We guard fenced industrial sites and want a four-wheeled patrol robot to make the outdoor rounds at night.
Our control room watches and speaks through it, and our own technicians keep it running.

1. Volume: 60 robots a year.
2. It carries 50 kg of extra equipment on its top deck. So loaded, it climbs 10° ramps and comes down 100 mm kerbs.
3. It reaches at least 2 m/s on paving.
4. It turns round on a path 1.1 m wide. It is at most 700 mm wide, 850 mm long and 1,000 mm high.
5. It weighs at most 85 kg without payload, for our van ramps.
6. It patrols for 5 hours on one charge, moving at 1 m/s for 70 % of the time.
7. It docks nose first at our 48 V, 1,000 W chargers. Their two sprung contacts stand 178 and 198 mm above the ground, on the centre line, and push with up to 50 N in all.
8. A zoom camera and a thermal camera, at least 700 mm up, turn without end and look from 15° below level to 80° above. They hold their aim over 20 mm edges at 1 m/s.
9. It senses obstacles all round, and close ahead of the nose.
10. The control room can speak and listen through it over the mobile network.
11. It works outdoors all year, to IP54.
12. A stop button cuts the drive and holds the loaded robot on the ramp. A guard can release a failed robot and push it away.
13. The battery can be changed without opening the body.
14. Price: a middle-range professional machine. Tooling must suit the volume.

The designer's answer:

**Loads from the brief**

I allow 73 kg for the robot, so it weighs 123 kg loaded: 123 × 9.81 / 4 = 302 N on each wheel.

- Ramp: 1,207 N × sin 10° = 210 N. On a 117.5 mm wheel radius that is 6.2 N m per wheel, plus rolling drag.
- Turning on the spot, with friction 0.7: 0.7 × 1,207 × 0.229 = 193 N m of scrub. Over a 472 mm track that asks 24 N m of each wheel. This case sizes the drive, not the ramp.

**Decisions**

1. **Skid steering on four driven wheels.** Steered front wheels at 35° of lock would run the rear axle on a radius of 458 / tan 35° = 654 mm, too wide for a 1.1 m path. With skid steering the tyre shoulders sweep a circle of about 0.9 m. The price is scrub torque and tyre wear.

2. **Geared motors inside the wheels.** Inboard motors with chains would fill the hull and need sealing at every shaft. A direct-drive motor would have to give the full wheel torque, and the 85 × 30 mm stator that fits gives 3 N m. One planetary stage closes the gap.
   - The sun has 12 teeth, the three planets 42 and the ring 96, at module 1. The planet pins are fixed and the ring turns with the wheel, so the ratio is 96 / 12 = 8.
   - 3 × 8 × 0.96 = 23 N m rated, with 60 N m peak. 1,620 / 8 = 202 rpm gives 2.5 m/s on a 235 mm tyre.
   - Twelve teeth would be undercut without a profile shift of (17 − 12) / 17 = 0.29. I use 0.3.
   - A 100 × 116 mm four-point bearing alone locates the hub. A 6003 at the outer end slides on its journal against a wave spring, so heat can't jam the pair. The tyre's middle lies 54 mm from one and 60 mm from the other, so they share the weight almost equally.

3. **A sprung arm for each wheel.** A rigid frame would lift a wheel on rough ground and shake the cameras. Each arm is 9.53 mm 6061 plate, 161 mm from pivot to axle, and swings 10° each way.
   - The strut lies inboard of the arm with a lever of only 34.5 mm, so it must be stiff. About 35 kg sits in wheels and arms, so (123 − 35) × 9.81 / 4 × 152 / 34.5 = 950 N loaded. The disc-spring strut gives 1,000 N at that point, but the body would sink about 9 mm, so the payload kit brings stiffer struts.
   - A spot turn tilts the arm on its pivot with 302 × 0.079 + 211 × 0.170 = 60 N m, and the strut, 22.5 mm inboard of the joint, adds up to 950 × 0.0225 = 21. The M12 nut at 60 N m clamps with 60 / (0.16 × 0.012) = 31 kN. I estimate that the joint stays shut to 125 N m.

4. **A cross bar under the electronics.** The wheels stand outside their brackets and try to bend the 4.76 mm base plate. A 30 × 25 mm aluminium bar joins the two sides. It takes 2 × 216 × 0.102 = 44 N m, or about 21 MPa across the inner block screws, its weakest section.

5. **The battery hangs below the base plate.** Inside the hull it would block the electronics and need the deck lifted. The 48 V, 15 Ah lithium iron phosphate pack is strapped to the belly cover. With four screws out and the other four slack, keyholes still hold the cover; then it slides 7 mm and comes down with the pack. After the front wheels drop off a kerb, its edge stands about 75 mm above the line between the tyres. With the arms on their stops the belly keeps 100 mm, and the plates that hold the stops 97.

6. **A rotomoulded nylon shell that may move.** At 60 a year an injection mould doesn't pay, and folded sheet can't form the scooped wheel arches. Rotomoulded PA6 can, with a 4 mm wall, but it may move by 0.8 % with moisture: 2.8 mm at the fixing farthest from the datum. The shell and its covers therefore sit on shoulders in slots that point at a datum. Foam gaskets, squeezed from 3 to 2 mm on deck, bonnet and floor, keep the rain out.

7. **The deck rests on pillars, not on the shell.** Four aluminium pillars carry the 3.04 mm stainless deck. With all 490 N midway between the front pair: 490 × 208 / 4 = 25.5 N m on a 130 mm strip, less 7 mm for the front middle screw's slot, or 135 MPa against a yield of about 205. Shims match the pillars to each shell's height.

8. **Laser scanner below, cameras on top.** A scanner on top would block the upward view. It sits under a platform on two carbon posts and two thin stays. From the scanner the stays stand at 35° off straight back and the posts at 36°, so they share two shadows.

9. **Pan and tilt.** A slip ring allows endless pan. A labyrinth and drains replace a rubbing seal, which would take much of the small motor's torque. The tilt motor has a gearhead: 0.05 × 5.18 × 0.9 × 60 / 17 = 0.82 N m, against an estimated 0.24 N m over a 20 mm edge at 1 m/s. Cameras, lamps and encoder make about 9.5 W, so the head is cast aluminium, which carries the heat out.

10. **Stopping and towing.** Any of three stop buttons, one at the rear and two on the platform's roof, opens a two-channel relay, which drops the contactor and the drives' torque enable. The roof's buttons reach 47 mm down from its top, so the platform is 46 mm high inside, under a 3 mm roof; 40 mm would be 4 mm too low. Spring brakes then hold 3.2 × 8 = 25.6 N m at each wheel. The computer stays on. A held button releases the brakes; with a flat battery, 24 V is fed in at the rear outlet.

**Making it at 60 a year**

- Base plate, deck, covers, battery box: laser cut, folded where needed. Edges that hands meet are broken.
- Pivot brackets: milled 6061, with all bush seats bored in one set-up.
- Motor cases, shields and hubs: turned 6061. Cases and shields have their mating diameters cut in one chucking.
- Wheel gears: hobbed or broached 42CrMo4, hardened. Camera gears: hobbed aluminium on brass pinions.
- Hoods, speaker pod, clamps, camera base and yoke: PA12 printed from powder, with no tool.
- Camera head: two A356 investment castings, bored and tapped.
- Bought: motors, brakes, bearings, struts, tyres, carbon tube, drives, computer, router, scanner and cameras.

**Leads**

One 10 mm cable per wheel runs along the arm, loops at the pivot and enters through an M16 gland. The camera's lead goes down inside the right post.

**Assembly and service**

1. Fit cross bar, pillars, battery box and charging block to the base plate.
2. Build the hub motors and hang both sides' running gear.
3. Mount drives, relay and electronics tray; lay the harness; raise the battery.
4. Lower the shell, then fit rear panel and bonnet.
5. Fit the deck with scanner and posts, then platform, its stop buttons, cameras and antennas.
6. Set the arm stops; test brakes and stop circuit.

The front filter pads change from under the bonnet. The rear pads need the deck lifted and the scanner needs the platform off: the cost of a closed top.

**Check against the brief**

1. Volume: met; the only large tool is the shell's rotomould.
2. Payload: ramp met by calculation, and the deck too, at rest, with the load between its front pillars. Loads nearer its edges are to be tested, and so are kerb jolts, since the deck yields at 205 / 135 = 1.5 g. Kerb clearance met. The arm stops are to be tested too. Fixing missed: the deck has no pattern for the payload, and only 130 mm of free length ahead of the scanner's column. A frame bolted to the pillars must hold the load instead, since a sudden load already counts as 2 g; its room round the scanner has to be worked out.
3. Speed: met, 2.5 m/s.
4. Size: met. 621 mm over the wheel screws, about 715 mm from front tyre to rear stop button, 871 mm high, or 881 with the cameras dipped. The loaded spot turn slightly exceeds rated torque but not peak: motor heating to be tested.
5. Mass: met, 73 kg, to be confirmed on the scales.
6. Run time: 720 Wh / 141 W = 5.1 h with a new pack. Missed in the cold, with age or with a payload, which will use the thin margin: by how much is to be tested. It needs a larger pack, sized for winter and age, in a larger box that still clears the kerb. Together with the other changes it must keep within the 12 kg left under the mass limit.
7. Docking: met empty, if the charger's contacts reach 55 mm in past the front tyres. With 50 kg aboard, the same struts would let the strips sink 9 mm, and these are only 13 mm high. The payload kit therefore has four struts with a stiffer disc stack. They bear 950 N at 203 mm, the length at which the others bear the empty robot's 410 N, so the strips keep their empty height and docking is met with the payload too. On the bump stops, at 197 mm, they must give no more than the others' 2,800 N, so that the pivot joints stay shut. Without it, the softer struts go back in. The contacts' middles lie 13 / 2 = 6.5 mm inside the strips' edges. Flattened or worn tyres and a heavier pack use some of that: to be tested. The contacts' 50 N can't push the braked robot back, since its tyres grip with 0.7 × 73 × 9.81 = 501 N. The charger's 1,000 / 48 = 21 A is 1.4 times what the 15 Ah pack holds for an hour, and no charge rating is shown for it: the larger pack must be rated for 21 A.
8. Cameras: met for travel, −20° to +90°, and height, with the lower lens at 776 mm. View met: the satellite antenna lies on the roof, since on a stalk it would stand in the picture behind on the left. With the cameras dipped 15°, the lower lens has it 31° below level, and the thermal picture ends at 15 + 26 / 2 = 28°. Reception on the roof is to be tested. Steadiness to be tested.
9. Sensing: a depth camera covers the nose. All-round view missed: posts and clamps hide two sectors of about 15° behind, and the microphone shades the upper beams straight back. Distance sensors in the tail must cover these gaps; their range has to be worked out.
10. Speech: met, with speakers, microphone and 4G router.
11. IP54: to be tested. All-year work missed: lithium iron phosphate cells mustn't be charged below 0 °C, and the pack has no heater. The larger pack needs one.
12. Stop: holding met, 25.6 against 6.2 N m. For the rear stop button, 282 mm up, one must stoop, so each side of the platform has another, 695 mm up. Release with a flat battery missed: it needs 24 V, so the guard must bring a supply. A small reserve battery on board must feed the release; its size, place and charging have to be worked out. Pushing effort to be tested.
13. Battery: met, from below, with the robot raised to reach the screws. The robot comes with a stand that carries it meanwhile: two tied rails under all four wheels, 300 mm high, with end stops and ramps at 10°, 300 / tan 10° = 1,700 mm long. The tyres leave 330 mm between them, so the 200 mm cover comes down between the rails.
14. Price: not costed. Quotes for the bought units, the made parts and the rotomould have to settle it before release.

**A loose payload, a small battery and a blind tail**

The model that follows doesn't yet have the changes that points 2, 6, 7, 9, 11 and 12 ask for. Its release waits for all of them. The stand and the payload kit's struts aren't drawn.

design.py (build123d, millimetres) builds the pieces and their assembly, and ends with product, the parts list, where each made piece names the folder of its shop programs. Its other words: bodies: what moves as one, the first standing still; joins: how the copies of a body hold; joints: a tree, each at 0 in the pose drawn; stops: copies that meet at the end of a range; loops: pins that close a linkage; couples: gears, screws, belts and cables; rolls: how it runs on the floor; cables: drawn only; order: each copy with the way it comes from, and how far; show: about six seconds of the product at work; along: threaded on before the wire is fixed; carries: the load of its use; yearly: how many are made in a year; spec: the ratings, loads, sizes and flows of such a product; drives: what moves each axis; tools: tool points with their payload; tolerances: datums, sizes and fits that matter, by piece. Part 1 of 5:

FILE: design.py
"""Four-wheel patrol robot: geared hub motors on sprung arms, a lidar mast and a pan-tilt camera.

x points to the robot's left, the nose toward -y; the origin lies on the floor in the middle of the wheelbase.
"""

import math
from collections import defaultdict
from functools import cache
from typing import NamedTuple

from build123d import *


PITCH = {2.5: 0.45, 3: 0.5, 4: 0.7, 5: 0.8, 6: 1, 8: 1.25, 10: 1.5, 12: 1.75, 16: 1.5, 22: 1.5}  # fine from M16: glands and panel parts
CLEAR = {2.5: 2.9, 3: 3.4, 4: 4.5, 5: 5.5, 6: 6.6, 8: 9}
THIN, SHEET, PANEL, PLATE, SLAB = 1.52, 1.9, 3.04, 4.76, 9.53  # stock thicknesses
POINT = 140  # drill point
EDGE_BREAK = 0.3  # on the pivot brackets, and on plates that can't be tumbled; it is drawn on the name plate only
PILOT = 2.3  # hole for a 2.9 thread-forming screw
BOND = 0.03  # play for retaining compound
GASKET, GAP = 1.5, 1  # foam as cut and as squeezed; shoulder screws or spacers keep the gap
SEAL, SEAL_GAP = 3, 2  # the same on moulded and printed faces, which are less true
CLINCH_HOLE = 5.4  # for self-clinching nuts M4
BUSH_HOLE = 20  # for a push-in cable bush
CENTRE = [(0, 0)]


class Turned(NamedTuple):
    """A turned shape: (diameter, z) points outside and inside, (diameter, from, to) grooves, and the lead-in on its edges."""
    outside: list
    inside: list = ()
    grooves: list = ()
    inner_grooves: list = ()
    lead: float = 0.5


class Holes(NamedTuple):
    """Equal holes that enter a face. depth is that of the thread, or of the full diameter; head is a counterbore, sink a countersink."""
    face: Plane
    at: list
    d: float
    depth: float
    tap: bool = False
    blind: bool = False
    head: tuple = ()
    sink: float = 0

    @property
    def drill(self):
        return round(self.d - PITCH[self.d] + 0.001, 1 if self.d > 3 else 2) if self.tap else self.d

    @property
    def drill_depth(self):
        return self.depth + (2 * PITCH[self.d] if self.tap and self.blind else 0)

    def seats(self, lift=0):
        """Where the heads of screws bear."""
        return [Location(self.face) * Pos(x, y, lift - (self.head[1] if self.head else 0)) for x, y in self.at]


def steps(z, *lands):
    """Profile points from z on, through (diameter, up to z) lands."""
    points = []
    for d, end in lands:
        points += [(d, z), (d, end)]
        z = end
    return points


def polar(r, angle):
    return r * math.cos(math.radians(angle)), r * math.sin(math.radians(angle))


def circle_of(d, count, first=0):
    return [polar(d / 2, first + k * 360 / count) for k in range(count)]


def pair(*points):
    """The points and their mirror images across x = 0."""
    return [(side * x, y) for x, y in points for side in ((-1, 1) if x else (1,))]


def four(x, y):
    return pair((x, -y), (x, y))


def moved(points, *origins):
    return [(x + u, y + v) for u, v in origins for x, y in points]


def top(z):
    return Plane.XY.offset(z)


def under(z):
    """A face that looks down; its x is the piece's, its y the piece's -y."""
    return Plane((0, 0, z), (1, 0, 0), (0, 0, -1))


def from_under(points):
    return [(x, -y) for x, y in points]


# Running gear
WHEELBASE, WIDTH, TYRE_D, TYRE_W, CLEARANCE = 458, 614, 235, 142, 130
AXLE_Y, AXLE_Z = WHEELBASE / 2, TYRE_D / 2
PIVOT_Y, PIVOT_Z, SWING = 77, 170, 10
ARM_X = 157  # outer face of the arms, from which a wheel's stack is measured
ARM_LENGTH = math.hypot(AXLE_Y - PIVOT_Y, PIVOT_Z - AXLE_Z)
ARM_DROP = math.degrees(math.atan2(PIVOT_Z - AXLE_Z, AXLE_Y - PIVOT_Y))
ARM_HUB, ARM_END_R, ARM_NOSE_R, ARM_WINDOW, PIVOT_D = (0, -3, 22), 48, 11, 58, 17  # the hub's centre and radius: it passes under the strut
ARM_STUD = (208, 37)  # along and across the arm
TAIL_ROOT_R, TAIL_TIP_R, TAIL_REACH, TAIL_RISE = 17, 5, 57, 8.4  # the tail works between droop pad and bump stop
ARM_TAIL = polar(TAIL_REACH, 180 + ARM_DROP - TAIL_RISE)
STRUT_Y, STRUT_Z, BALL_RISE, STRUT_TUBE_L = 93, 201, 13, 122
BALL_D, BALL_NECK, BALL_THREAD = 13, 9, 10  # the strut's ball studs
STRUT_X = ARM_X - SLAB - BALL_RISE
STUD_Y = PIVOT_Y + polar(ARM_STUD[0], -ARM_DROP)[0] + polar(ARM_STUD[1], 90 - ARM_DROP)[0]
STUD_Z = PIVOT_Z + polar(ARM_STUD[0], -ARM_DROP)[1] + polar(ARM_STUD[1], 90 - ARM_DROP)[1]
STRUT_LENGTH = math.hypot(STUD_Y - STRUT_Y, STUD_Z - STRUT_Z)

# Hub motor, along z from the arm outward
MODULE, SUN_TEETH, PLANET_TEETH, RING_TEETH, SHIFT, BACKLASH = 1, 12, 42, 96, 0.3, 0.08
PLANETS = circle_of(MODULE * (SUN_TEETH + PLANET_TEETH), 3)
CASE_FROM, BULKHEAD_FROM, BULKHEAD_TO, STACK_FROM, STACK_L, CASE_TO = 20, 45, 54, 64, 30, 103
SHIELD_FROM, SHIELD_TO, RING_FROM, RING_TO, PLANET_FROM, PLANET_TO = 97, 108, 112, 126, 113, 125
CARRIER_FROM, CARRIER_TO, CAP_BEARING, HUB_TO = 125.3, 131.3, 134, 148.5
SEAL_FROM, HUB_BEARING, BEAD_FROM, BEAD_L, BEAD_D, RIM_D, DISC_D = 5.5, 21, 9.5, 10, 144, 150, 160
FOOT_FLOOR, FOOT_FLANGE, TRACK_D, COLLAR_FROM, COLLAR_TO = -1.5, 2.5, 105, HUB_BEARING + 8, 33
ENCODER_Z, MAGNET_Z, SHAFT_FROM, BRAKE_L, BRAKE_D, KEY_Z, KEY_L, KEY_W = 11, 15, 23, 19, 71, 37, 10, 3
STATOR_D, STATOR_BORE, ROTOR_BORE, WINDING_L = 85, 63, 51, 5.5
TYRE_Z, TYRE_BORE = (BEAD_FROM + HUB_TO) / 2, BEAD_D - 4  # the beads are stretched onto the rim
BEAD_FREE, CAP_TO, WHEEL_GASKET = 12, HUB_TO - 0.8, 1  # disc and ring squeeze the beads to BEAD_L
LUG_PAIRS, LUG_HEIGHT, SHOULDER_DROP = 14, 9, 12
LUG_OUTLINE = [(18, -17), (11, -17), (2, -8), (-9, 25), (-17, 63), (-4, 63), (4, 27)]  # round the tyre, across it
LEAD_R, LEAD_HOLE, CONNECTOR_RISE, CONNECTOR_REACH, CONNECTOR_FLANGE, CONNECTOR_SCREWS = 6, 16, 11, 20, 3.5, [(0, -13.5), (0, 13.5)]
LEAD_WAY_R, PHASE_WAYS, HALL_WAY, MOTOR_CABLE = 38, (-10, 0, 10), 22, 10  # the leads pass the brake at these angles
MOTOR_SCREWS, CASE_SCREWS, BRAKE_SCREWS = circle_of(76, 6, 30), circle_of(90, 6), circle_of(65, 3, 60)
SHIELD_SCREWS, RING_SCREWS, BEAD_SCREWS = circle_of(92, 3, 40) + circle_of(92, 3, 80), circle_of(112, 6, 30), circle_of(135, 6)
SHIELD_DOWELS, DOWEL_L = circle_of(92, 3, 60)[:2], 10  # they take the gear's reaction torque
DOWEL_D, DOWEL_SLIP, DOWEL_POSITION = 3, 0.03, 0.02  # pressed in the case, a slip fit in the shield; both pairs of holes are placed from the register
DRIVE_SCREWS, COVER_SCREWS, ENCODER_SCREWS = circle_of(82, 6, 30), circle_of(82, 3), circle_of(55, 2, 90)
ENCODER_BOARD = (18, 62)

FOOT = Turned(steps(-SLAB, (ARM_WINDOW - 0.05, 0), (118, FOOT_FLANGE), (100, CASE_FROM), (81.95, 22)),
              steps(-SLAB, (0, FOOT_FLOOR), (46, ENCODER_Z), (66, 17)) + [(79, 22)])
FOOT_HOLES = [Holes(under(0), from_under(MOTOR_SCREWS), 5, 12, tap=True, blind=True),
              Holes(under(0), CASE_SCREWS, CLEAR[4], CASE_FROM, head=(7.6, 5)),
              Holes(under(-SLAB), [(LEAD_R, 0)], LEAD_HOLE, SLAB + FOOT_FLOOR),
              Holes(under(-SLAB), moved(CONNECTOR_SCREWS, (LEAD_R, 0)), 3, 5.6, tap=True, blind=True),
              Holes(top(ENCODER_Z), ENCODER_SCREWS, 3, 5.5, tap=True, blind=True)]
# The seal's track, pressed on the foot; it also keeps the hub bearing's inner ring against the case's collar
SEAL_SLEEVE = Turned(steps(FOOT_FLANGE, (TRACK_D, HUB_BEARING - 2.6)) + [(TRACK_D - 1.6, HUB_BEARING - 0.1)], steps(FOOT_FLANGE, (99.92, CASE_FROM - 1), (100.8, HUB_BEARING - 0.1)), lead=0.3)
CASE = Turned(steps(CASE_FROM, (100 - BOND, COLLAR_FROM), (103.5, COLLAR_TO), (99, CASE_TO)),
              steps(CASE_FROM, (82, BULKHEAD_FROM), (21, BULKHEAD_TO - 6), (24 + BOND, BULKHEAD_TO), (82, STACK_FROM), (STATOR_D + 0.05, CASE_TO)), lead=0.3)
CASE_HOLES = [Holes(under(CASE_FROM), CASE_SCREWS, 4, 12, tap=True, blind=True),
              Holes(under(BULKHEAD_FROM), from_under(BRAKE_SCREWS), 4, BULKHEAD_TO - BULKHEAD_FROM, tap=True),
              Holes(under(BULKHEAD_FROM), from_under([polar(LEAD_WAY_R, a) for a in (*PHASE_WAYS, HALL_WAY)]), 4.5, BULKHEAD_TO - BULKHEAD_FROM),
              Holes(top(CASE_TO), SHIELD_SCREWS, 3, 8, tap=True, blind=True)]
CASE_DOWELS = Holes(top(CASE_TO), SHIELD_DOWELS, DOWEL_D, 7, blind=True)
SHIELD = Turned(steps(SHIELD_FROM, (63, 100.5), (STATOR_D, CASE_TO), (99, SHIELD_TO)), steps(SHIELD_FROM, (28 + BOND, SHIELD_FROM + 7.2), (24.5, SHIELD_TO)))
SHIELD_HOLES = [Holes(top(SHIELD_TO), SHIELD_SCREWS, CLEAR[3], SHIELD_TO - CASE_TO),
                Holes(top(SHIELD_TO), PLANETS, 5, SHIELD_TO - SHIELD_FROM, tap=True, head=(10, 2))]
SHIELD_DOWEL_HOLES = Holes(top(SHIELD_TO), SHIELD_DOWELS, DOWEL_D + DOWEL_SLIP, SHIELD_TO - CASE_TO)
SUN_GRIP = (80, SHIELD_FROM - 2)  # the pinion is pressed into the shaft's thick body; under the bearing's journal the bore is relieved
ROTOR_SHAFT = Turned(steps(SHAFT_FROM, (10, BULKHEAD_TO - 7), (12, BULKHEAD_TO), (15, 60), (54, STACK_FROM - 1), (ROTOR_BORE - 0.04, STACK_FROM + STACK_L + 1), (19, SHIELD_FROM), (15, SHIELD_TO)),
                     steps(SHAFT_FROM, (5, SHAFT_FROM + 7), (0, SUN_GRIP[0] - 4), (8, SUN_GRIP[1]), (8.5, SHIELD_TO)), lead=0.3)
# Brass keeps the encoder's magnet 5.5 clear of the steel shaft
MAGNET_HOLDER = Turned(steps(MAGNET_Z, (9, SHAFT_FROM), (5 - BOND, SHAFT_FROM + 6)), steps(MAGNET_Z, (6.1, MAGNET_Z + 2.5), (0, SHAFT_FROM + 6)), lead=0.3)
KEY_DEPTH = 1.8
SUN_FROM = PLANET_FROM - 0.5
SUN = Turned(steps(SUN_GRIP[0], (8.03, SUN_FROM), (MODULE * (SUN_TEETH + 2 + 2 * SHIFT), PLANET_TO)), lead=0.3)
PLANET = Turned(steps(PLANET_FROM, (MODULE * (PLANET_TEETH + 2 - 2 * SHIFT), PLANET_TO)), steps(PLANET_FROM, (14, PLANET_TO)), lead=0.3)
PLANET_PIN = Turned(steps(SHIELD_TO - 2, (9.98, SHIELD_TO), (16, PLANET_FROM - 0.3), (9.98, CARRIER_FROM + 2)), steps(SHIELD_TO - 2, (5.3, CARRIER_FROM + 2)), lead=0.3)
# The four-point bearing alone locates the hub. The 6003's inner ring slides on its journal against a wave spring, and its circlip is only a keeper
WAVE_SPRING, BEARING_FLOAT, HUB_RING_GROOVE = (22.5, 17.3, 1.6), 0.8, (118.6, HUB_BEARING - 1.5, HUB_BEARING)
SPRING_SEAT, KEEPER_Z = CAP_BEARING - WAVE_SPRING[2], CAP_BEARING + 10 + BEARING_FLOAT
CARRIER = Turned(steps(CARRIER_FROM, (70, CARRIER_TO), (23, SPRING_SEAT), (16.98, KEEPER_Z + 2.8)), grooves=[(16.2, KEEPER_Z, KEEPER_Z + 1.1)])
CARRIER_HOLES = [Holes(under(CARRIER_FROM), from_under(PLANETS), CLEAR[5], CARRIER_TO - CARRIER_FROM, head=(10, 2)),
                 Holes(top(CARRIER_TO), PLANETS, CLEAR[5], CARRIER_TO - CARRIER_FROM, sink=11.2)]
RING_TIP_D = MODULE * (RING_TEETH - 2)
RING = Turned(steps(RING_FROM, (121.96, RING_TO)), steps(RING_FROM, (RING_TIP_D, RING_TO)), lead=0.3)
RING_HOLES = [Holes(top(RING_TO), RING_SCREWS, CLEAR[4], RING_TO - RING_FROM)]
CAP_SEAL_Z = 131
CAP = Turned(steps(RING_TO, (121.96, CAP_TO)), steps(RING_TO, (74, 132.5), (31, CAP_BEARING), (34.98, CAP_TO)),
             grooves=[(118.9, CAP_SEAL_Z - 1.35, CAP_SEAL_Z + 1.35)], inner_grooves=[(37, CAP_BEARING + 10, CAP_BEARING + 11.6)], lead=0.3)
CAP_HOLES = [Holes(top(CAP_TO), RING_SCREWS, CLEAR[4], CAP_TO - RING_TO, head=(7.6, 5.7)),
             Holes(top(CAP_TO), DRIVE_SCREWS, 5, 12, tap=True, blind=True),
             Holes(top(CAP_TO), COVER_SCREWS, 4, 10, tap=True, blind=True)]
HUB = Turned(steps(3, (126, BEAD_FROM), (BEAD_D, BEAD_FROM + BEAD_L), (RIM_D, HUB_TO - BEAD_L), (BEAD_D, HUB_TO)),
             steps(3, (120, SEAL_FROM + 12), (116 + BOND, COLLAR_FROM), (111, 94), (104, RING_FROM), (122, HUB_TO)),
             inner_grooves=[(RIM_D - 8, 34, 94), HUB_RING_GROOVE])  # hollow inside: the tyre's foam lies on the whole rim
HUB_HOLES = [Holes(top(HUB_TO), BEAD_SCREWS, 4, 10, tap=True, blind=True),
             Holes(under(BEAD_FROM), BEAD_SCREWS, 4, 10, tap=True, blind=True),
             Holes(top(RING_FROM), RING_SCREWS, 4, 12, tap=True, blind=True)]

# Pivot bracket; drawn with x along the robot, y up from the pivots and z outward
BASE_Z = 212  # underside of the base plate
FLOOR = BASE_Z + PLATE
BRACKET_IN, BRACKET_OUT, BOSS_R, BRIDGE_Z = 158, 183, 28, 188
BRACKET_T, PIVOT_RECESS, RECESS_DEPTH = BRACKET_OUT - BRACKET_IN, 36, 2
JOURNAL, PIVOT_SEAT, BUSH_FLANGE, BUSH_L, BUSH_WALL = 25, 28, 35, 11.5, 1.5  # ISO 3547 flanged bushes, with 1 between their ends
BUSH_SEATS = (BRACKET_IN + RECESS_DEPTH, BRACKET_OUT - RECESS_DEPTH)
SLEEVE_FROM, SLEEVE_TO = BUSH_SEATS[0] - BUSH_WALL - 0.1, BUSH_SEATS[1] + BUSH_WALL + 0.1
PIVOTS, PIVOT_CAP_SCREWS = pair((PIVOT_Y, 0)), circle_of(43, 4, 45)
BLOCK_IN, BLOCK_HALF, BLOCK_Z, BLOCK_BOLT_Y, BLOCK_BOLT_Z = 117, 57, 193, 47, 202
BLOCK_MID = 134
BLOCK_SCREWS, BLOCK_DOWELS = moved(four(8, 8), (BLOCK_MID, 0)), [(BLOCK_MID, -20), (BLOCK_MID, 20)]
CROSS_BAR, CROSS_BAR_SCREWS = (300, 30, 25), pair((50, 0))  # on the base plate, from block to block: it takes the wheels' bending moment
CROSS_BAR_HOLES = Holes(under(FLOOR), pair(*BLOCK_SCREWS) + CROSS_BAR_SCREWS, 6, 16, tap=True, blind=True)
DROOP_PAD, DROOP_PADS = (12, 18, 6), [(151.5, -25), (151.5, 25)]  # sunk flush in the block, over the arms' tails
NOTCH_X, NOTCH_Y, NOTCH_R = 145, (15, 41), 4
BRACKET_TOP_X, BRACKET_TOP_Y = 170, 66
STOP_PLATE_SCREWS = pair((18.5, 199 - PIVOT_Z))
STOP_R, STOP_ANGLES, SLOT_W = 56, (6, 16, 26), 4  # a bump stop's screw sits in one of three lobes of a slot about the pivot
STOP_LOBES = [(PIVOT_Y - polar(STOP_R, -a)[0], polar(STOP_R, -a)[1]) for a in STOP_ANGLES]
STOP_AT = STOP_LOBES[1]
STOP_PLATE_HOLES = [Holes(top(SLAB), STOP_PLATE_SCREWS, CLEAR[5], SLAB), Holes(top(SLAB), pair(*STOP_LOBES), 6.4, SLAB)]
BRACKET_HOLES = [Holes(top(BRACKET_T), moved(PIVOT_CAP_SCREWS, *PIVOTS), 3, 10, tap=True, blind=True),
                 Holes(top(BRACKET_T), pair((BLOCK_BOLT_Y, BLOCK_BOLT_Z - PIVOT_Z)), CLEAR[8], BRACKET_T, head=(14, 10)),
                 Holes(top(BRACKET_T), STOP_PLATE_SCREWS, 5, 12, tap=True, blind=True),
                 Holes(under(0), from_under(pair((STRUT_Y, STRUT_Z - PIVOT_Z))), BALL_THREAD, 16, tap=True, blind=True),
                 Holes(Plane((0, BASE_Z - PIVOT_Z, BRACKET_TOP_X - BRACKET_IN), (1, 0, 0), (0, 1, 0)), pair((BRACKET_TOP_Y, 0)), 6, 14, tap=True, blind=True)]
BLOCK_HOLES = [Holes(under(BLOCK_Z), BLOCK_SCREWS, CLEAR[6], BASE_Z - BLOCK_Z, head=(11, 7.5)),
               Holes(under(BLOCK_Z), BLOCK_DOWELS, 4, BASE_Z - BLOCK_Z),
               Holes(Plane((BRACKET_IN, 0, BLOCK_BOLT_Z), (0, 1, 0), (1, 0, 0)), pair((BLOCK_BOLT_Y, 0)), 8, 19, tap=True, blind=True)]
ARM_HOLES = [Holes(top(SLAB), moved(MOTOR_SCREWS, (ARM_LENGTH, 0)), CLEAR[5], SLAB), Holes(top(SLAB), [ARM_STUD], BALL_THREAD, SLAB, tap=True)]
# Turned along z, which is the robot's x
# The nut, at 60 N m, draws the sleeve against the arm with 31 kN: the face stays shut to 125 N m, and a wheel at its stop asks 80
PIVOT_BOLT, PIVOT_NUT, PIVOT_PILOT, PIVOT_THREAD = 12, SLEEVE_TO + 3, ARM_X + 10, (179, 198.5)
PIVOT_PIN = Turned(steps(ARM_X - SLAB - 5, (30, ARM_X - SLAB), (PIVOT_D + 0.05, ARM_X - 0.5), (PIVOT_D - 0.01, PIVOT_PILOT - 1), (PIVOT_BOLT, PIVOT_THREAD[1])))
PIVOT_SLEEVE = Turned(steps(ARM_X, (34, SLEEVE_FROM), (JOURNAL - 0.04, SLEEVE_TO)), steps(ARM_X, (PIVOT_D + 0.05, PIVOT_PILOT), (PIVOT_BOLT + 0.5, SLEEVE_TO)), lead=0.3)
PIVOT_WASHER = Turned(steps(SLEEVE_TO, (33, PIVOT_NUT)), steps(SLEEVE_TO, (PIVOT_BOLT + 0.2, PIVOT_NUT)), lead=0.3)
PIVOT_CAP = Turned(steps(BRACKET_OUT, (55, BRACKET_OUT + 5)), steps(BRACKET_OUT, (34.5, PIVOT_NUT + 0.8), (27, BRACKET_OUT + 5)))
PIVOT_CAP_HOLES = [Holes(top(BRACKET_OUT + 5), PIVOT_CAP_SCREWS, CLEAR[3], 5, head=(6.2, 3.2))]
STRUT_SPACER = Turned(steps(ARM_X - SLAB, (20, BRACKET_IN)), steps(ARM_X - SLAB, (BALL_THREAD + 0.2, BRACKET_IN)), lead=0.3)
STOP_POST = Turned(steps(145, (10, 160), (16, BRACKET_OUT - 6), (26, BRACKET_OUT)))  # its foot spans the slot behind the stop plate
STOP_POST_HOLES = [Holes(top(BRACKET_OUT), CENTRE, 6, 14, tap=True, blind=True)]

# Battery box and charging block
BOX_HALF, BOX_FOOT, BOX_HEAD, BOX_LIP, BOX_FLANGE, BEND_R = 100, 201, 254, 80, 116.5, 2
BOX_Z = CLEARANCE + SHEET
BOX_RAKE = math.degrees(math.atan2(BOX_HEAD - BOX_FOOT, BASE_Z - BOX_Z))
BOX_SLOPE = math.hypot(BOX_HEAD - BOX_FOOT, BASE_Z - BOX_Z)
BOX_END_FROM, BOX_END_TO, BOX_TAB, BOX_TAB_SCREWS = 2, BOX_SLOPE - 6, 22, [(14, 14), (14, 42), (14, 70)]  # in from the end, up its slope
BOX_TONGUE = (BOX_HALF - BEND_R - 1, BOX_SLOPE - 0.4)  # closes the gap under the base plate
BOX_TOP_SCREWS = [(110.5, y) for y in (-220, -140, 140, 220)]
BELLY_SCREWS = pair(*[(87, y) for y in (-150, -50, 50, 150)])
KEYHOLES, KEYHOLE_D, KEYHOLE_SLIDE = BELLY_SCREWS[:2] + BELLY_SCREWS[-2:], 8.5, 7  # the cover hangs on its slackened corner screws
BATTERY, BATTERY_PAD, STRAP_X, STRAP_W, STRAP_FOOT, STRAP_STUD = (150, 320, 68), 2, 45, 20, 186, 176
CRADLE_HALF, CRADLE_LIP, CRADLE_Z = BATTERY[0] / 2 + 0.5, 20, BOX_Z + THIN  # the tray's lips hold the battery sideways
STRAP_STUDS = four(STRAP_X, STRAP_STUD)
CHARGER_HALF, CHARGER_Y, CHARGER_Z, STRIP_Z, STRIP = 94, -290, 133, (198, 178), (94, 13, 10)
STRIP_PROUD, CHARGER_SCREWS = 1.5, pair((72, -275))
STRIP_SCREWS, LUG_X, LUG_L, LUG_D = pair((30, 0)), -14, 21.8, 6.7  # the lead's lug is clamped straight on the copper
STRIP_HOLES = [Holes(under(0), STRIP_SCREWS + [(LUG_X, 0)], 4, 6.2, tap=True, blind=True)]

# Shell
SHELL_TOP, SHELL_HALF, SHELL_END, NOSE_HALF, WAIST_Y, BROW_Y, WALL = 387, 193, 325, 131, -115, -68, 4
BONNET_FALL, NOSE_RAKE, NOSE_Z = 13.8, 3, 273
EDGE_R, TAIL_R, WAIST_R, NOSE_R, BROW_R, SCOOP_R, ARCH_R, LIP_R = 20, 45, 80, 22, 40, 20, 34, 12
ARCH_X, ARCH_Z, ARCH_LEAN, SCOOP_AT = 122, 300, 27, (132, -290)
DECK_OPENING = [(144, 280), (144, -46), (-144, -46), (-144, 280)]
BONNET_OPENING = [(142, -92), (88, -276), (-88, -276), (-142, -92)]
FLOOR_OPENING = [(86, 280), (86, 88), (152, 88), (152, -88), (86, -88), (86, -284)]
FLOOR_OPENING += [(-x, y) for x, y in FLOOR_OPENING[::-1]]
OPENING_R, NOSE_OPENING, REAR_OPENING = 10, (164, 42), (188, 76)
SHELL_SCREWS = pair((96, -215), (96, -120), (96, 120), (96, 262))
# The nylon shell is trimmed and drilled once it has taken up its moisture. It still grows and shrinks with the weather, so every fixing
# is a shoulder in a slot that points at one datum: the slots centre the shell and its plates, and let them slide
GROWTH, SHELL_DATUM, BONNET_DATUM = 0.008, (0, 119), (0, -110)
SHOULDER_D, LONG_SHOULDER, SHORT_SHOULDER, PANEL_SLOT, FLOOR_SLOT = 4, 5, 4, 4.2, 6.35
BONNET_GAP = SHORT_SHOULDER - SHEET
SHELL_CUSHION, CUSHION_GAP = (14, 6, 3), 2.4  # a rubber washer holds the shell on each spacer's collar, whatever the wall's thickness
SHELL_SPACER_H = SEAL_GAP + WALL + CUSHION_GAP
SHELL_SPACER = Turned(steps(0, (9, SEAL_GAP), (6, SHELL_SPACER_H)), steps(0, (4.2, SHELL_SPACER_H)), lead=0.3)
SHELL_FLOOR, DECK_UNDER = FLOOR + SEAL_GAP, SHELL_TOP + SEAL_GAP
DECK_Z = DECK_UNDER + PANEL
DECK_HALF, DECK_FROM, DECK_TO = 169, -62, 302
DECK_SCREWS = pair((0, -54), (79, -54), (158, -52), (158, 119), (156, 282), (55, 292))
BONNET = Plane((0, BROW_Y, SHELL_TOP), (1, 0, 0), (0, *polar(1, 90 + BONNET_FALL)))  # y runs up the slope
BONNET_OUTLINE = [(168, -8), (168, -36), (102, -236), (-102, -236), (-168, -36), (-168, -8)]
BONNET_SCREWS = pair((0, -16), (79, -16), (158, -22), (126, -138), (94, -226))
NOSE = Plane((0, 2 - SHELL_END, NOSE_Z), (1, 0, 0), (0, *polar(1, 180 + NOSE_RAKE)))
NOSE_PANEL, NOSE_WINDOW = (222, 78), (86, 22)
NOSE_SCREWS = pair((0, 34), (68, 34), (103, 0), (68, -34), (0, -34))
DEPTH_CAMERA, DEPTH_STUDS, DEPTH_SCREWS, DEPTH_FOOT, PLUG_HOLE = (90, 25, 25), pair((66, 0)), pair((22.5, 0)), 74, 12
REAR = Plane((0, SHELL_END, 300), (-1, 0, 0), (0, 1, 0))
REAR_PANEL, REAR_SCREWS = (210, 100), pair((0, 44), (92, 44), (92, -44), (0, -44))
STOP_BUTTON_AT, MAIN_SWITCH_AT, DATA_SOCKETS = (-74, -18), (74, -18), [(-22, -18), (22, -18)]
PUSH_BUTTONS, OUTLET_AT = [(-45, 20), (-15, 20), (15, 20)], (45, 20)  # reset, start and brake release
NAME_PLATE, NAME_PLATE_AT = (222, 46, 0.91), (25.5, 314)
TAPE, TAPE_INSET = 1, 1  # double-sided acrylic foam tape lets the nylon move under the name plates
INSERT_D = {3: 4, 4: 5}
SHELL_HOLES = [Holes(top(SHELL_TOP), DECK_SCREWS, INSERT_D[3], WALL), Holes(BONNET, BONNET_SCREWS, INSERT_D[3], WALL),
               Holes(NOSE, NOSE_SCREWS, INSERT_D[3], WALL), Holes(REAR, REAR_SCREWS, INSERT_D[3], WALL)]

# What the shell covers
DRIVES, DRIVE_FEET = pair((48, -195), (48, 138)), [(0, -50), (0, 50)]
CONTACTOR_AT, FUSE_AT, BUSBAR_AT, CONVERTERS = (48, -105), (-34, -269), (0, -50), pair((50, 49))
UNIT_FEET = pair((27, 0))
BUSBAR_FEET, CONVERTER_FEET = pair((66, 0)), pair((42, 0))
RELAY_AT, RELAY_FEET = (0, 238), pair((50, 0))
WELL_AT, WELL_D, WELL_WAYS = (0, -195), 25, [(6, pair((4.5, 0))), (3.5, [(0, -6.5), (0, 6.5)]), (3, [(6.5, 7)])]  # the battery's power, charging and bus leads
DOCK_AT, DOCK_D, DOCK_WAYS = (44, -268), 14, [(3.5, pair((2.5, 0)))]  # the charging leads
GLANDS = four(129, 70)
TRAY_POSTS, TRAY_POST_L, TRAY_HALF, TRAY_FROM, TRAY_TO, TRAY_LIP = pair((66, -76), (66, 200)), 80, 82, -135, 210, 14
TRAY_Z = FLOOR + TRAY_POST_L + SHEET
ROUTER_AT, COMPUTER_AT, RECEIVER_AT, AMPLIFIER_AT, BOARD_AT = (0, -88), (0, 25), (42, 105), (-42, 105), (0, 168)
ROUTER_FEET, COMPUTER_FEET, MODULE_FEET = pair((40, 0)), four(55, 35), pair((16, 0))
BOARD, BOARD_T, BOARD_SCREWS, BOARD_LIFT = (112, 72), 1.6, four(51, 31), 10
PILLARS = pair((104, -36), (74, 226))
PILLAR_SHIM = 2  # picked to the measured height of each shell, so that deck and seal lie level
SEALING_WASHER = 1  # under the front pillars' screws, as squeezed
PILLAR_L = DECK_UNDER - FLOOR - PILLAR_SHIM
PILLAR = Turned(steps(0, (16, PILLAR_L)))
PILLAR_HOLES = [Holes(top(PILLAR_L), CENTRE, 5, 14, tap=True, blind=True), Holes(under(0), CENTRE, 5, 14, tap=True, blind=True)]
BASE_OUTLINE = [(117, 298), (117, 150), (BRACKET_OUT, 105), (BRACKET_OUT, -105), (117, -150), (117, -303)]
BASE_OUTLINE += [(-x, y) for x, y in BASE_OUTLINE[::-1]]
BASE_HOLES = [Holes(top(FLOOR), moved(DRIVE_FEET, *DRIVES) + moved(UNIT_FEET, CONTACTOR_AT, FUSE_AT) + moved(BUSBAR_FEET, BUSBAR_AT)
                    + moved(CONVERTER_FEET, *CONVERTERS) + moved(RELAY_FEET, RELAY_AT) + TRAY_POSTS + pair(*BOX_TOP_SCREWS), 4, PLATE, tap=True),
              Holes(top(FLOOR), SHELL_SCREWS, 4, PLATE, tap=True),
              Holes(top(FLOOR), GLANDS, 16, PLATE, tap=True),
              Holes(top(FLOOR), four(BRACKET_TOP_X, BRACKET_TOP_Y), CLEAR[6], PLATE, sink=13.5),
              Holes(top(FLOOR), pair(*BLOCK_DOWELS), 4.1, PLATE)]

# Deck fittings
REAR_HOODS, FRONT_HOODS = pair((96, 172)), pair((90, -64))
REAR_HOOD_SIDE, REAR_HOOD_END = [(42, 0), (40, 8), (24, 40), (-48, 40), (-40, 0)], [(45, 0), (45, 8), (29, 40)]
FRONT_HOOD_SIDE, FRONT_HOOD_END = [(30, 0), (29, 8), (19, 30), (-14, 30), (-31, 11), (-29, 0)], [(37, 0), (37, 9), (23, 30)]
REAR_HOOD_SCREWS, FRONT_HOOD_SCREWS = pair((37, -32), (37, 33)), pair((29, 0))
REAR_HOOD_SLOTS, FRONT_HOOD_SLOTS = [(68, 11), (60, 21), (50, 31)], [(50, 9), (44, 20)]  # width, height
LOUVRE_FRAME, LOUVRE_SINK = 4, 1.2
HOOD_WALL, FAN, FAN_SCREWS, FAN_HOLE = 2.5, (40, 40, 10), [(-16, -16), (16, 16)], 36
SLOT_H, DRAIN, DRAINS = 4, (4, 2.5), pair((23.5, 0))  # rain that comes in by the slots runs out on the deck under the walls
POD_Y, POD_TOP, POD_HALF, GRILLE_X, GRILLE_Z, GRILLE = -282, 405, 67, 40, 374, (48, 54)
POD_SCREWS, POD_LEADS, GRILLE_SCREWS = pair((74, -194), (40, -122)), pair((GRILLE_X, -170)), four(19.5, 22.5)
BAFFLE, GRILLE_SEAT, SPEAKER_SEAT, SPEAKER_D, SPEAKER_HOLE = 12, 2, 6, 40, 32  # depths from the pod's front; each speaker's flange presses on a foam ring
POD_LEAD_HOLE, POD_LEAD_WAYS, POD_DRAIN = 8, [(2.5, CENTRE)], (6, 4)  # the leads are sealed in the bonnet, and the pod drains between its horns

# Mast
MAST_Y, LIDAR_D, PEDESTAL_TOP, SEAT_T, LIDAR_H = 118, 100, 492, 9, 99
PEDESTAL_SCREWS, LIDAR_SCREWS, SEAT_SCREW_Z = circle_of(80, 4, 45), circle_of(66, 3, 90), -7
LIDAR_LABEL = 54  # degrees of the base's ribs that its type plate covers, in front
LIDAR_SEAT = Turned(steps(-13, (91.7, 0), (LIDAR_D, SEAT_T)), steps(-13, (78, 2), (30, SEAT_T)))
LIDAR_SEAT_HOLES = [Holes(top(SEAT_T), LIDAR_SCREWS, CLEAR[4], SEAT_T - 2)] + [
    Holes(Plane((side * 45.85, 0, SEAT_SCREW_Z), (0, 1, 0), (side, 0, 0)), CENTRE, 3, 7, tap=True) for side in (-1, 1)]
POST_X, POST_Y, POST_D, RISER_H, CLAMP_H, CLAMP_D, CLAMP_FOOT, CLAMP_FOOT_T = 95, 247, 25, 13, 46, 38, 58, 7
POSTS, CLAMP_SCREWS, EAR_Y, EAR_Z, EAR_HALF = pair((POST_X, POST_Y)), four(21, 21), 23, 36, 8
POST_RING, POST_RING_Z, POST_GROOVE = 3, 8, (29.7, 4)  # an O-ring below the clamp's slit keeps rain out of the hull
PLATFORM_Z, RIM_H, BAND_H, NOSE_ARC_R, FLANK_R, FLANK_AT, PLATFORM_BACK = 604, 10.5, 21, 92, 107, (39, 262), 304  # the band's height makes room for the stop buttons' contacts
RIM_Z = PLATFORM_Z + PANEL
BAND_Z = RIM_Z + SEAL_GAP + RIM_H
ROOF_Z = BAND_Z + BAND_H + RIM_H + SEAL_GAP
PLATFORM_TOP = ROOF_Z + PANEL
BAND_WALL, RIM_WALL, LED_STRIP, LED_LEAD_X = 8, 13, (10, 1.5), -12  # the strip is stuck round a carrier flush with the rims' inner edge, and shines outward
PLATFORM_DRAINS, POST_SEAL_D, SECOND_LEAD = pair((0, 46), (24, 284)), 18, 6  # the floor drains, and the leads are sealed over the posts
PLATFORM_SPACERS = pair((62, 84), (101, 183), (52, 284))
PLATFORM_SPACER = Turned(steps(0, (10, ROOF_Z - RIM_Z)))
PLATFORM_SPACER_HOLES = [Holes(top(ROOF_Z - RIM_Z), CENTRE, 4, 10, tap=True, blind=True), Holes(under(0), CENTRE, 4, 10, tap=True, blind=True)]
ROOF_SINKS = Holes(top(PANEL), PLATFORM_SPACERS, CLEAR[4], PANEL, sink=9)
STAYS, STAY_FOOT_H, STAY_NUT = pair((36, 170)), 40, 6.8
STAY_L = PLATFORM_Z - DECK_Z - STAY_FOOT_H - STAY_NUT
STAY_FOOT = Turned(steps(0, (13, STAY_FOOT_H)))
STAY_FOOT_HOLES = [Holes(top(STAY_FOOT_H), CENTRE, 8, 14, tap=True, blind=True), Holes(under(0), CENTRE, 5, 12, tap=True, blind=True)]
STAY_THREAD = (-17, 0)
STAY = Turned(steps(STAY_THREAD[0], (8, STAY_L)), grooves=[(6.4, STAY_THREAD[1], STAY_THREAD[1] + 2)])
STAY_HOLES = [Holes(top(STAY_L), CENTRE, 4, 10, tap=True, blind=True)]
DOME_AT, DOME_RISER_H, DOME_D, DOME_H, DOME_SCREWS = (0, 244), 30, 82, 90, pair((28, 0))
MICROPHONE_AT, FITTING_SCREWS = (0, 240), [(0, -18), (0, 18)]
CAMERA_LEAD, CAMERA_LEAD_Z, LEAD_WINDOW, LEAD_WINDOW_Z = 7, 17, (11, 14), 14.8
RIGHT_POST_WAYS, LEFT_POST_WAYS = [(CAMERA_LEAD, CENTRE), (3, [(0, SECOND_LEAD)])], [(3, CENTRE + [(0, SECOND_LEAD), (SECOND_LEAD, 0)])]
ROOF_SCREWS, STOP_BUTTONS = moved(FITTING_SCREWS, POSTS[0]), pair((75, 193))
ANTENNA_FOOT_H, PUCK_H, OVERALL_H, PUCK_SCREWS = 5, 15, 871, pair((26.5, 0))  # the height is that with the camera level
ANTENNA_SCREWS = moved(PUCK_SCREWS, POSTS[1])

# Camera, up from the underside of its base
CAMERA_Z = PLATFORM_TOP + SLAB
CAMERA_FLOOR_D, CAMERA_D, YOKE_D, CAMERA_SEAM, TILT_Z, HEAD_HALF, YOKE_GAP, THROAT_R = 172, 146, 140, 43, 137.5, 40, 41, 66
CAMERA_DECK, PAN_BEARING, PAN_GEAR_Z, PAN_GEAR_TOP, PAN_MOTOR_Z, CAMERA_PLUG_Z = 38, 30, 42, 48, 35, 14
PAN_SEAT, TILT_SEAT, LABYRINTH = 66 + BOND, 21 + BOND, 49  # the seats are bored last; a lip stands up inside the yoke's skirt
MOTOR_PILOT, MOTOR_HOLE = 23, 3.2  # room to set the backlash
FINE_MODULE, PINION_TEETH, PAN_TEETH, TILT_TEETH = 0.8, 17, 108, 60
PAN_CENTRES, TILT_CENTRES = FINE_MODULE * (PINION_TEETH + PAN_TEETH) / 2, FINE_MODULE * (PINION_TEETH + TILT_TEETH) / 2
CAMERA_SCREWS, CAMERA_BASE_SCREWS, PAN_SCREWS, PAN_CLIPS = four(22, 45), circle_of(128, 4, 45), circle_of(34, 4, 45), circle_of(73, 3, 60)
STEPPER, STEPPER_SCREWS, SLIP_RING_SCREWS, DRIVER_AT, DRIVER_FEET = (28, 32), four(11.5, 11.5), pair((16, 0)), (-44, 0), [(0, -24), (0, 24)]
# What passes the pan labyrinth falls into a gutter, goes down four pipes and leaves by two channels under the floor, which also drain the bay.
# Collars keep it out of the deck's holes, and controller and slip ring stand clear of the floor
GUTTER, GUTTER_Z, COLLAR_H, STAND_OFF, SENSOR_LEAD_AT = (120, 134), 32, 3.5, 3, (-18, -50)
CHANNEL_X, CHANNEL, DRAIN_D, DOWNPIPE_Y = 32, (6.35, 3), 5, 55
DOWNPIPES, BAY_DRAINS = four(CHANNEL_X, DOWNPIPE_Y), four(CHANNEL_X, 36)
BAY_SCREWS = moved(DRIVER_FEET, DRIVER_AT)
CAMERA_FLOOR_HOLES = [Holes(top(0), CAMERA_SCREWS, 5, SLAB, tap=True), Holes(top(0), SLIP_RING_SCREWS + BAY_SCREWS, 3, SLAB, tap=True),
                      Holes(under(-SLAB), CAMERA_BASE_SCREWS, CLEAR[4], SLAB, sink=9), Holes(top(0), DOWNPIPES + BAY_DRAINS, DRAIN_D, SLAB)]
SPINDLE_BORE = 14  # passes the head lead's plug; a soft sleeve in it takes the slip ring's rotor round
PAN_SPINDLE = Turned(steps(PAN_BEARING - 4, (54, PAN_BEARING), (50, CAMERA_DECK - 0.2), (19.96, PAN_GEAR_Z)), steps(PAN_BEARING - 4, (SPINDLE_BORE, PAN_GEAR_Z)))
PAN_SPINDLE_HOLES = [Holes(top(CAMERA_DECK - 0.2), PAN_SCREWS, CLEAR[4], 11.8)]
PAN_GEAR = Turned(steps(CAMERA_DECK, (54, PAN_GEAR_Z), (FINE_MODULE * (PAN_TEETH + 2), PAN_GEAR_TOP)), steps(CAMERA_DECK, (20, PAN_GEAR_TOP)), lead=0.3)
PAN_GEAR_HOLES = [Holes(top(PAN_GEAR_TOP), PAN_SCREWS, CLEAR[4], PAN_GEAR_TOP - CAMERA_DECK),
                  Holes(top(PAN_GEAR_TOP), [(0, -38)], 4, PAN_GEAR_TOP - PAN_GEAR_Z)]  # the home sensor's mark
PINION_FROM, PINION_TO, PINION_SCREW_Z = 7, 13, 4.7  # from the motor's face
PINION = Turned(steps(2.3, (11, PINION_FROM), (FINE_MODULE * (PINION_TEETH + 2), PINION_TO)), steps(2.3, (5, PINION_TO)), lead=0.3)
PINION_HOLES = [Holes(Plane((5.5, 0, PINION_SCREW_Z), (0, 1, 0), (1, 0, 0)), CENTRE, 3, 3.6, tap=True)]
TILT_MOTOR_X, TILT_BEARING = 20, 35  # out from the head's middle
TILT_MOTOR_L, GEARHEAD_L, GEARHEAD_RATIO, GEARHEAD_EFFICIENCY = 49, 21, 5.18, 0.9  # the tilt stepper with its planetary gearhead
TILT_MOTOR_AT, TILT_MOTOR_TURN = polar(TILT_CENTRES, -45), 20  # turned, so that its screws stand beside the slot in its rib
TILT_MOTOR_SCREWS = moved(circle_of(2 * math.hypot(*STEPPER_SCREWS[0]), 2, 45 + TILT_MOTOR_TURN), TILT_MOTOR_AT)
TILT_GEAR = Turned(steps(TILT_MOTOR_X + PINION_FROM, (FINE_MODULE * (TILT_TEETH + 2), TILT_MOTOR_X + PINION_TO), (14.8, TILT_BEARING)), steps(TILT_MOTOR_X + PINION_FROM, (11, TILT_BEARING)), lead=0.3)
TILT_MARK = Holes(top(TILT_MOTOR_X + PINION_TO), [polar(18, 135)], 3, PINION_TO - PINION_FROM)
WEIGHT_D, WEIGHT_L, WEIGHT_AT = 18, 36, (46, -10)  # offsets the lenses
WEIGHT = Turned(steps(-WEIGHT_L / 2, (WEIGHT_D, WEIGHT_L / 2)))
TRUNNION_END, TRUNNION_FLAT, TRUNNION_NOTCH = 50, 5, 6.35
TRUNNION = Turned(steps(TILT_MOTOR_X + PINION_FROM, (11 - BOND, TILT_BEARING + 0.2), (12, HEAD_HALF), (14.8, YOKE_GAP), (12, TRUNNION_END)), steps(TILT_MOTOR_X + PINION_FROM, (8, TRUNNION_END)), lead=0.3)
CHEEK_SCREWS = [(50, -24), (50, 24)]
HEAD_JOINT, HEAD_WALL, FACE_BACK, HEAD_TOP_R, BEZEL_TOP_R, HEAD_BELLY_R, HEAD_BACK_R, HEAD_CORNER_R = -18, 3, -48, 65.5, 68, 61, 63, 77
ZOOM_Z, THERMAL_Z, LAMPS, FACE_SCREWS = 28, -27, pair((23, -4)), pair((33, 43), (33, -36))
ZOOM_SCREWS, THERMAL_SCREWS, FACE = pair((27, ZOOM_Z)), pair((19, THERMAL_Z)), Plane.XZ
ZOOM_SIDE, HEAD_BOARD, FACE_SCREW_SEAT, TILT_BORE = 42, (32, 38, 10), 22, 18.5
HEAD_TAPS = Holes(FACE.offset(-HEAD_JOINT), FACE_SCREWS, 3, 7, tap=True, blind=True)
HEAD_RIB_HOLES = Holes(Plane.YZ.offset(TILT_MOTOR_X + 3), TILT_MOTOR_SCREWS, MOTOR_HOLE, 3)
BEZEL_TAPS = Holes(Plane((0, FACE_BACK, 0), (-1, 0, 0), (0, 1, 0)), ZOOM_SCREWS + THERMAL_SCREWS, 3, 7, tap=True, blind=True)

# Features, added to the part that is being built

def boss(d, low, high, at=CENTRE, plane=Plane.XY, mode=Mode.ADD):
    with Locations(*[Location(plane) * Pos(x, y, (low + high) / 2) for x, y in at]):
        Cylinder(d / 2, abs(high - low), mode=mode)


def bore(d, low, high, at=CENTRE, plane=Plane.XY):
    boss(d, low, high, at, plane, Mode.SUBTRACT)


def pad(wide, long, low, high, at=CENTRE, plane=Plane.XY, mode=Mode.ADD, r=0):
    with BuildSketch(plane.offset(low)) as outline:
        with Locations(*at):
            RectangleRounded(wide, long, r) if r else Rectangle(wide, long)
    extrude(outline.sketch, amount=high - low, dir=plane.z_dir, mode=mode)


def pocket(wide, long, low, high, at=CENTRE, plane=Plane.XY, r=0):
    pad(wide, long, low, high, at, plane, Mode.SUBTRACT, r)


def oval(long, wide, low, high, at=CENTRE, plane=Plane.XY, mode=Mode.ADD):
    with BuildSketch(plane.offset(low)) as outline:
        with Locations(*at):
            SlotOverall(long, wide)
    extrude(outline.sketch, amount=high - low, dir=plane.z_dir, mode=mode)


def slot_ends(at, datum):
    """How far a point of the shell wanders, toward the datum and away from it."""
    way = Vector(at) - Vector(datum)
    travel = way.normalized() * round(GROWTH * way.length + 0.1, 1)
    return Vector(at) - travel, Vector(at) + travel


def radial_slots(wide, low, high, at, datum=(0, 0)):
    with BuildSketch(top(low)) as slots:
        for point in at:
            SlotCenterPoint(point, slot_ends(point, datum)[1], wide)
    extrude(slots.sketch, amount=high - low, dir=(0, 0, 1), mode=Mode.SUBTRACT)


def outline_of(points, plane=Plane.XY, r=0, inset=0):
    """A polygon, set in by inset and with its corners rounded."""
    if sum(a[0] * b[1] - b[0] * a[1] for a, b in zip(points, points[1:] + points[:1])) < 0:
        points = points[::-1]
    with BuildSketch(plane) as outline:
        Polygon(*points, align=None)
        if inset:
            offset(amount=-inset, kind=Kind.INTERSECTION)
        if r:
            fillet(outline.vertices(), r)
    return outline.sketch


def contour(shape):
    """The half section of a turned shape as (diameter, z) points, with a lead-in on each square outer edge."""
    inside = shape.inside or [(0, shape.outside[0][1]), (0, shape.outside[-1][1])]
    points = list(shape.outside) + list(inside)[::-1]
    points = [p for p, q in zip(points, points[1:] + points[:1]) if p != q]
    result = []
    for before, (d, z), after in zip(points[-1:] + points[:-1], points, points[1:] + points[:1]):
        a, b = Vector((before[0] - d) / 2, before[1] - z), Vector((after[0] - d) / 2, after[1] - z)
        square_edge = d > 0 and abs(a.dot(b)) < 1e-6 and a.cross(b).Z < 0
        if square_edge and min(a.length, b.length) > 2.4 * shape.lead:
            result += [(d + 2 * shape.lead * v.X, z + shape.lead * v.Y) for v in (a.normalized(), b.normalized())]
        else:
            result.append((d, z))
    return result


def turn(shape, mode=Mode.ADD):
    revolve(outline_of([(d / 2, z) for d, z in contour(shape)], Plane.XZ), Axis.Z, mode=mode)
    for d, low, high in shape.grooves:
        revolve(outline_of([(d / 2, low), (d, low), (d, high), (d / 2, high)], Plane.XZ), Axis.Z, mode=Mode.SUBTRACT)
    for d, low, high in shape.inner_grooves:
        bore(d, low, high)


def drill(*patterns):
    for holes in patterns:
        r, tip = holes.d / 2, holes.drill / 2
        mouth = [(holes.sink / 2, 0.3), (holes.sink / 2, 0), (r, r - holes.sink / 2)] if holes.sink else [(r, 0.3)]
        if holes.head:
            mouth = [(holes.head[0] / 2, 0.3), (holes.head[0] / 2, -holes.head[1]), (r, -holes.head[1])]
        end = [(r, -holes.depth - 0.3), (0, -holes.depth - 0.3)]
        if holes.blind:
            end = [(r, -holes.depth)] + [(tip, -holes.depth), (tip, -holes.drill_depth)] * holes.tap
            end += [(0, -holes.drill_depth - tip / math.tan(math.radians(POINT / 2)))]
        with BuildPart(mode=Mode.PRIVATE) as hole:
            revolve(outline_of([(0, 0.3)] + mouth + end, Plane.XZ), Axis.Z)
        add([Location(holes.face) * Pos(x, y) * hole.part for x, y in holes.at], mode=Mode.SUBTRACT)


def face_off(point, normal, inset=0):
    """Cuts away what lies beyond a plane."""
    way = Vector(normal).normalized()
    split(bisect_by=Plane(Vector(point) - way * inset, z_dir=way), keep=Keep.BOTTOM)


def flange(root, length, leg, thick=SHEET):
    """A square bend and its leg. root lies on the inner face where the bend starts, x along the edge and y off it; leg is measured from that face."""
    with BuildSketch(Plane(root.origin, root.y_dir, root.x_dir)) as section:
        with Locations((0, BEND_R)):
            Circle(BEND_R + thick)
            Circle(BEND_R, mode=Mode.SUBTRACT)
            Rectangle(20, 20, align=(Align.MIN, Align.MAX), mode=Mode.INTERSECT)
        with Locations((BEND_R, BEND_R)):
            Rectangle(thick, leg - BEND_R, align=(Align.MIN, Align.MIN))
    extrude(section.sketch, amount=length / 2, both=True)


def flank(module, count, shift, thinner, root, tip):
    """Three (radius, half angle) points on an involute flank."""
    base = module * count / 2 * math.cos(math.radians(20))
    involute = lambda r: math.tan(math.acos(base / r)) - math.acos(base / r)
    half = (math.pi / 2 + 2 * shift * math.tan(math.radians(20)) - thinner / module) / count + involute(module * count / 2)
    return [(r, math.degrees(half - involute(r))) for r in (max(root, base), (max(root, base) + tip) / 2, tip)]


def teeth(module, count, z, shift=0, thinner=BACKLASH, root=None, tip=None, first=0):
    """An involute wheel's outline, with a tooth at the angle first."""
    root, tip = root or module * (count / 2 - 1.25 + shift), tip or module * (count / 2 + 1 + shift)
    points = flank(module, count, shift, thinner, root, tip)
    edges = []
    for k in range(count):
        middle = first + k * 360 / count
        rise, fall = [polar(r, middle - a) for r, a in points], [polar(r, middle + a) for r, a in points[::-1]]
        edges += [Edge.make_three_point_arc(*rise), Edge.make_three_point_arc(rise[-1], polar(tip, middle), fall[0]), Edge.make_three_point_arc(*fall)]
        gap = [fall[-1], polar(root, middle + points[0][1]), polar(root, middle + 360 / count - points[0][1]), polar(points[0][0], middle + 360 / count - points[0][1])]
        edges += [Edge.make_line(a, b) for a, b in zip(gap, gap[1:]) if math.dist(a, b) > 1e-6]
    return Pos(0, 0, z) * Face(Wire(edges))


def cut_teeth(module, count, low, high, shift=0):
    with BuildSketch(top(low), mode=Mode.PRIVATE) as gaps:
        Circle(module * count)
        add(teeth(module, count, 0, shift, tip=module * (count / 2 + 1.1 + shift)), mode=Mode.SUBTRACT)
    extrude(gaps.sketch, amount=high - low, dir=(0, 0, 1), mode=Mode.SUBTRACT)


def hexagon(across, low, high, at=CENTRE, mode=Mode.ADD):
    with BuildSketch(top(low)) as outline:
        with Locations(*at):
            RegularPolygon(across / 2, 6, major_radius=False)
    extrude(outline.sketch, amount=high - low, mode=mode)


def turned_piece(shape, holes=()):
    with BuildPart() as piece:
        turn(shape)
        drill(*holes)
    return piece.part


def belt_of(*circles, plane=Plane.XY):
    """The outline that a belt would take round circles (x, y, r), given anticlockwise."""
    angles = [math.degrees(math.atan2(b[1] - a[1], b[0] - a[0]) - math.acos((a[2] - b[2]) / math.dist(a[:2], b[:2]))) for a, b in zip(circles, circles[1:] + circles[:1])]
    on = lambda circle, angle: Vector(circle[:2]) + Vector(polar(circle[2], angle))
    edges = []
    for k, circle in enumerate(circles):
        start, sweep = angles[k - 1], (angles[k] - angles[k - 1]) % 360
        edges += [Edge.make_three_point_arc(on(circle, start), on(circle, start + sweep / 2), on(circle, start + sweep)),
                  Edge.make_line(on(circle, angles[k]), on(circles[(k + 1) % len(circles)], angles[k]))]
    return plane * Face(Wire(edges))


# Hub motor and wheel

def make_motor_foot():
    return turned_piece(FOOT, FOOT_HOLES)


def make_seal_sleeve():
    return turned_piece(SEAL_SLEEVE)


def make_motor_case():
    return turned_piece(CASE, CASE_HOLES + [CASE_DOWELS])


def make_motor_shield():
    return turned_piece(SHIELD, SHIELD_HOLES + [SHIELD_DOWEL_HOLES])


def make_rotor_shaft():
    with BuildPart() as shaft:
        turn(ROTOR_SHAFT)
        oval(KEY_L, KEY_W, 5 - KEY_DEPTH, 6, plane=Plane((0, 0, KEY_Z), (0, 0, 1), (0, 1, 0)), mode=Mode.SUBTRACT)  # DIN 6885 keyway
    return shaft.part


def make_magnet_holder():
    return turned_piece(MAGNET_HOLDER)


def make_sun_pinion():
    with BuildPart() as sun:
        turn(SUN)
        cut_teeth(MODULE, SUN_TEETH, SUN_FROM, PLANET_TO, SHIFT)
    return sun.part


def make_planet():
    with BuildPart() as planet:
        turn(PLANET)
        cut_teeth(MODULE, PLANET_TEETH, PLANET_FROM, PLANET_TO, -SHIFT)
    return planet.part


def make_planet_pin():
    return turned_piece(PLANET_PIN)


def make_planet_carrier():
    return turned_piece(CARRIER, CARRIER_HOLES)


def ring_gaps():
    return teeth(MODULE, RING_TEETH, RING_FROM, -SHIFT, -BACKLASH, RING_TIP_D / 2 - 0.2, MODULE * (RING_TEETH / 2 + 1.25 - SHIFT), 180 / RING_TEETH)


def make_ring_gear():
    with BuildPart() as ring:
        turn(RING)
        extrude(ring_gaps(), amount=RING_TO - RING_FROM, dir=(0, 0, 1), mode=Mode.SUBTRACT)
        drill(*RING_HOLES)
    return ring.part


def make_hub():
    return turned_piece(HUB, HUB_HOLES)


def make_hub_cap():
    return turned_piece(CAP, CAP_HOLES)


def make_wheel_disc():
    with BuildPart() as disc:
        boss(DISC_D, 0, THIN)
        bore(CLEAR[5], 0, THIN, DRIVE_SCREWS)
        bore(CLEAR[4], 0, THIN, COVER_SCREWS + BEAD_SCREWS)
    return disc.part


def make_wheel_gasket():
    with BuildPart() as sheet:
        boss(121.5, 0, WHEEL_GASKET)
        bore(38, 0, WHEEL_GASKET)
        bore(CLEAR[5], 0, WHEEL_GASKET, DRIVE_SCREWS)
        bore(CLEAR[4], 0, WHEEL_GASKET, COVER_SCREWS)
    return sheet.part


def make_bead_ring():
    with BuildPart() as ring:
        boss(DISC_D, 0, THIN)
        bore(126.4, 0, THIN)
        bore(CLEAR[4], 0, THIN, BEAD_SCREWS)
    return ring.part


def make_encoder_board():
    with BuildPart() as board:
        pad(*ENCODER_BOARD, 0, BOARD_T, r=2)
        bore(3.2, 0, BOARD_T, ENCODER_SCREWS)
    return board.part


# Suspension

def make_swing_arm():
    with BuildPart() as arm:
        extrude(belt_of(ARM_HUB, (ARM_LENGTH, 0, ARM_END_R), (*ARM_STUD, ARM_NOSE_R), (ARM_LENGTH - 0.1, 0, ARM_END_R)), amount=SLAB, dir=(0, 0, 1))
        extrude(belt_of((0, 0, TAIL_ROOT_R), (*ARM_TAIL, TAIL_TIP_R)), amount=SLAB, dir=(0, 0, 1))
        fillet([e for e in arm.edges().filter_by(Axis.Z) if e.center().X < -5 and abs(math.dist(tuple(e.center())[:2], ARM_HUB[:2]) - ARM_HUB[2]) < 0.01], 6)
        bore(PIVOT_D, 0, SLAB)
        bore(ARM_WINDOW, 0, SLAB, [(ARM_LENGTH, 0)])
        chamfer([e for e in arm.edges().filter_by(GeomType.CIRCLE) if e.is_closed], 0.4)
        drill(*ARM_HOLES)
    return arm.part


def bracket_outline():
    high, bridge, inner = BASE_Z - PIVOT_Z, BRIDGE_Z - PIVOT_Z, PIVOT_Y - BOSS_R
    with BuildSketch() as outline:
        with Locations((0, high / 2)):
            Rectangle(2 * (PIVOT_Y + BOSS_R), high)
        with Locations(*PIVOTS):
            Circle(BOSS_R)
        with Locations((0, bridge - 20)):
            RectangleRounded(2 * inner, 40, bridge - 1, mode=Mode.SUBTRACT)
    return outline.sketch


def make_pivot_bracket():
    with BuildPart() as bracket:
        extrude(bracket_outline(), amount=BRACKET_T)
        bore(PIVOT_SEAT, 0, BRACKET_T, PIVOTS)
        for low in (0, BRACKET_T - RECESS_DEPTH):
            bore(PIVOT_RECESS, low, low + RECESS_DEPTH, PIVOTS)
        chamfer([e for e in bracket.edges().filter_by(GeomType.CIRCLE) if abs(e.radius - PIVOT_SEAT / 2) < 0.01], 1)
        drill(*BRACKET_HOLES)
    return bracket.part
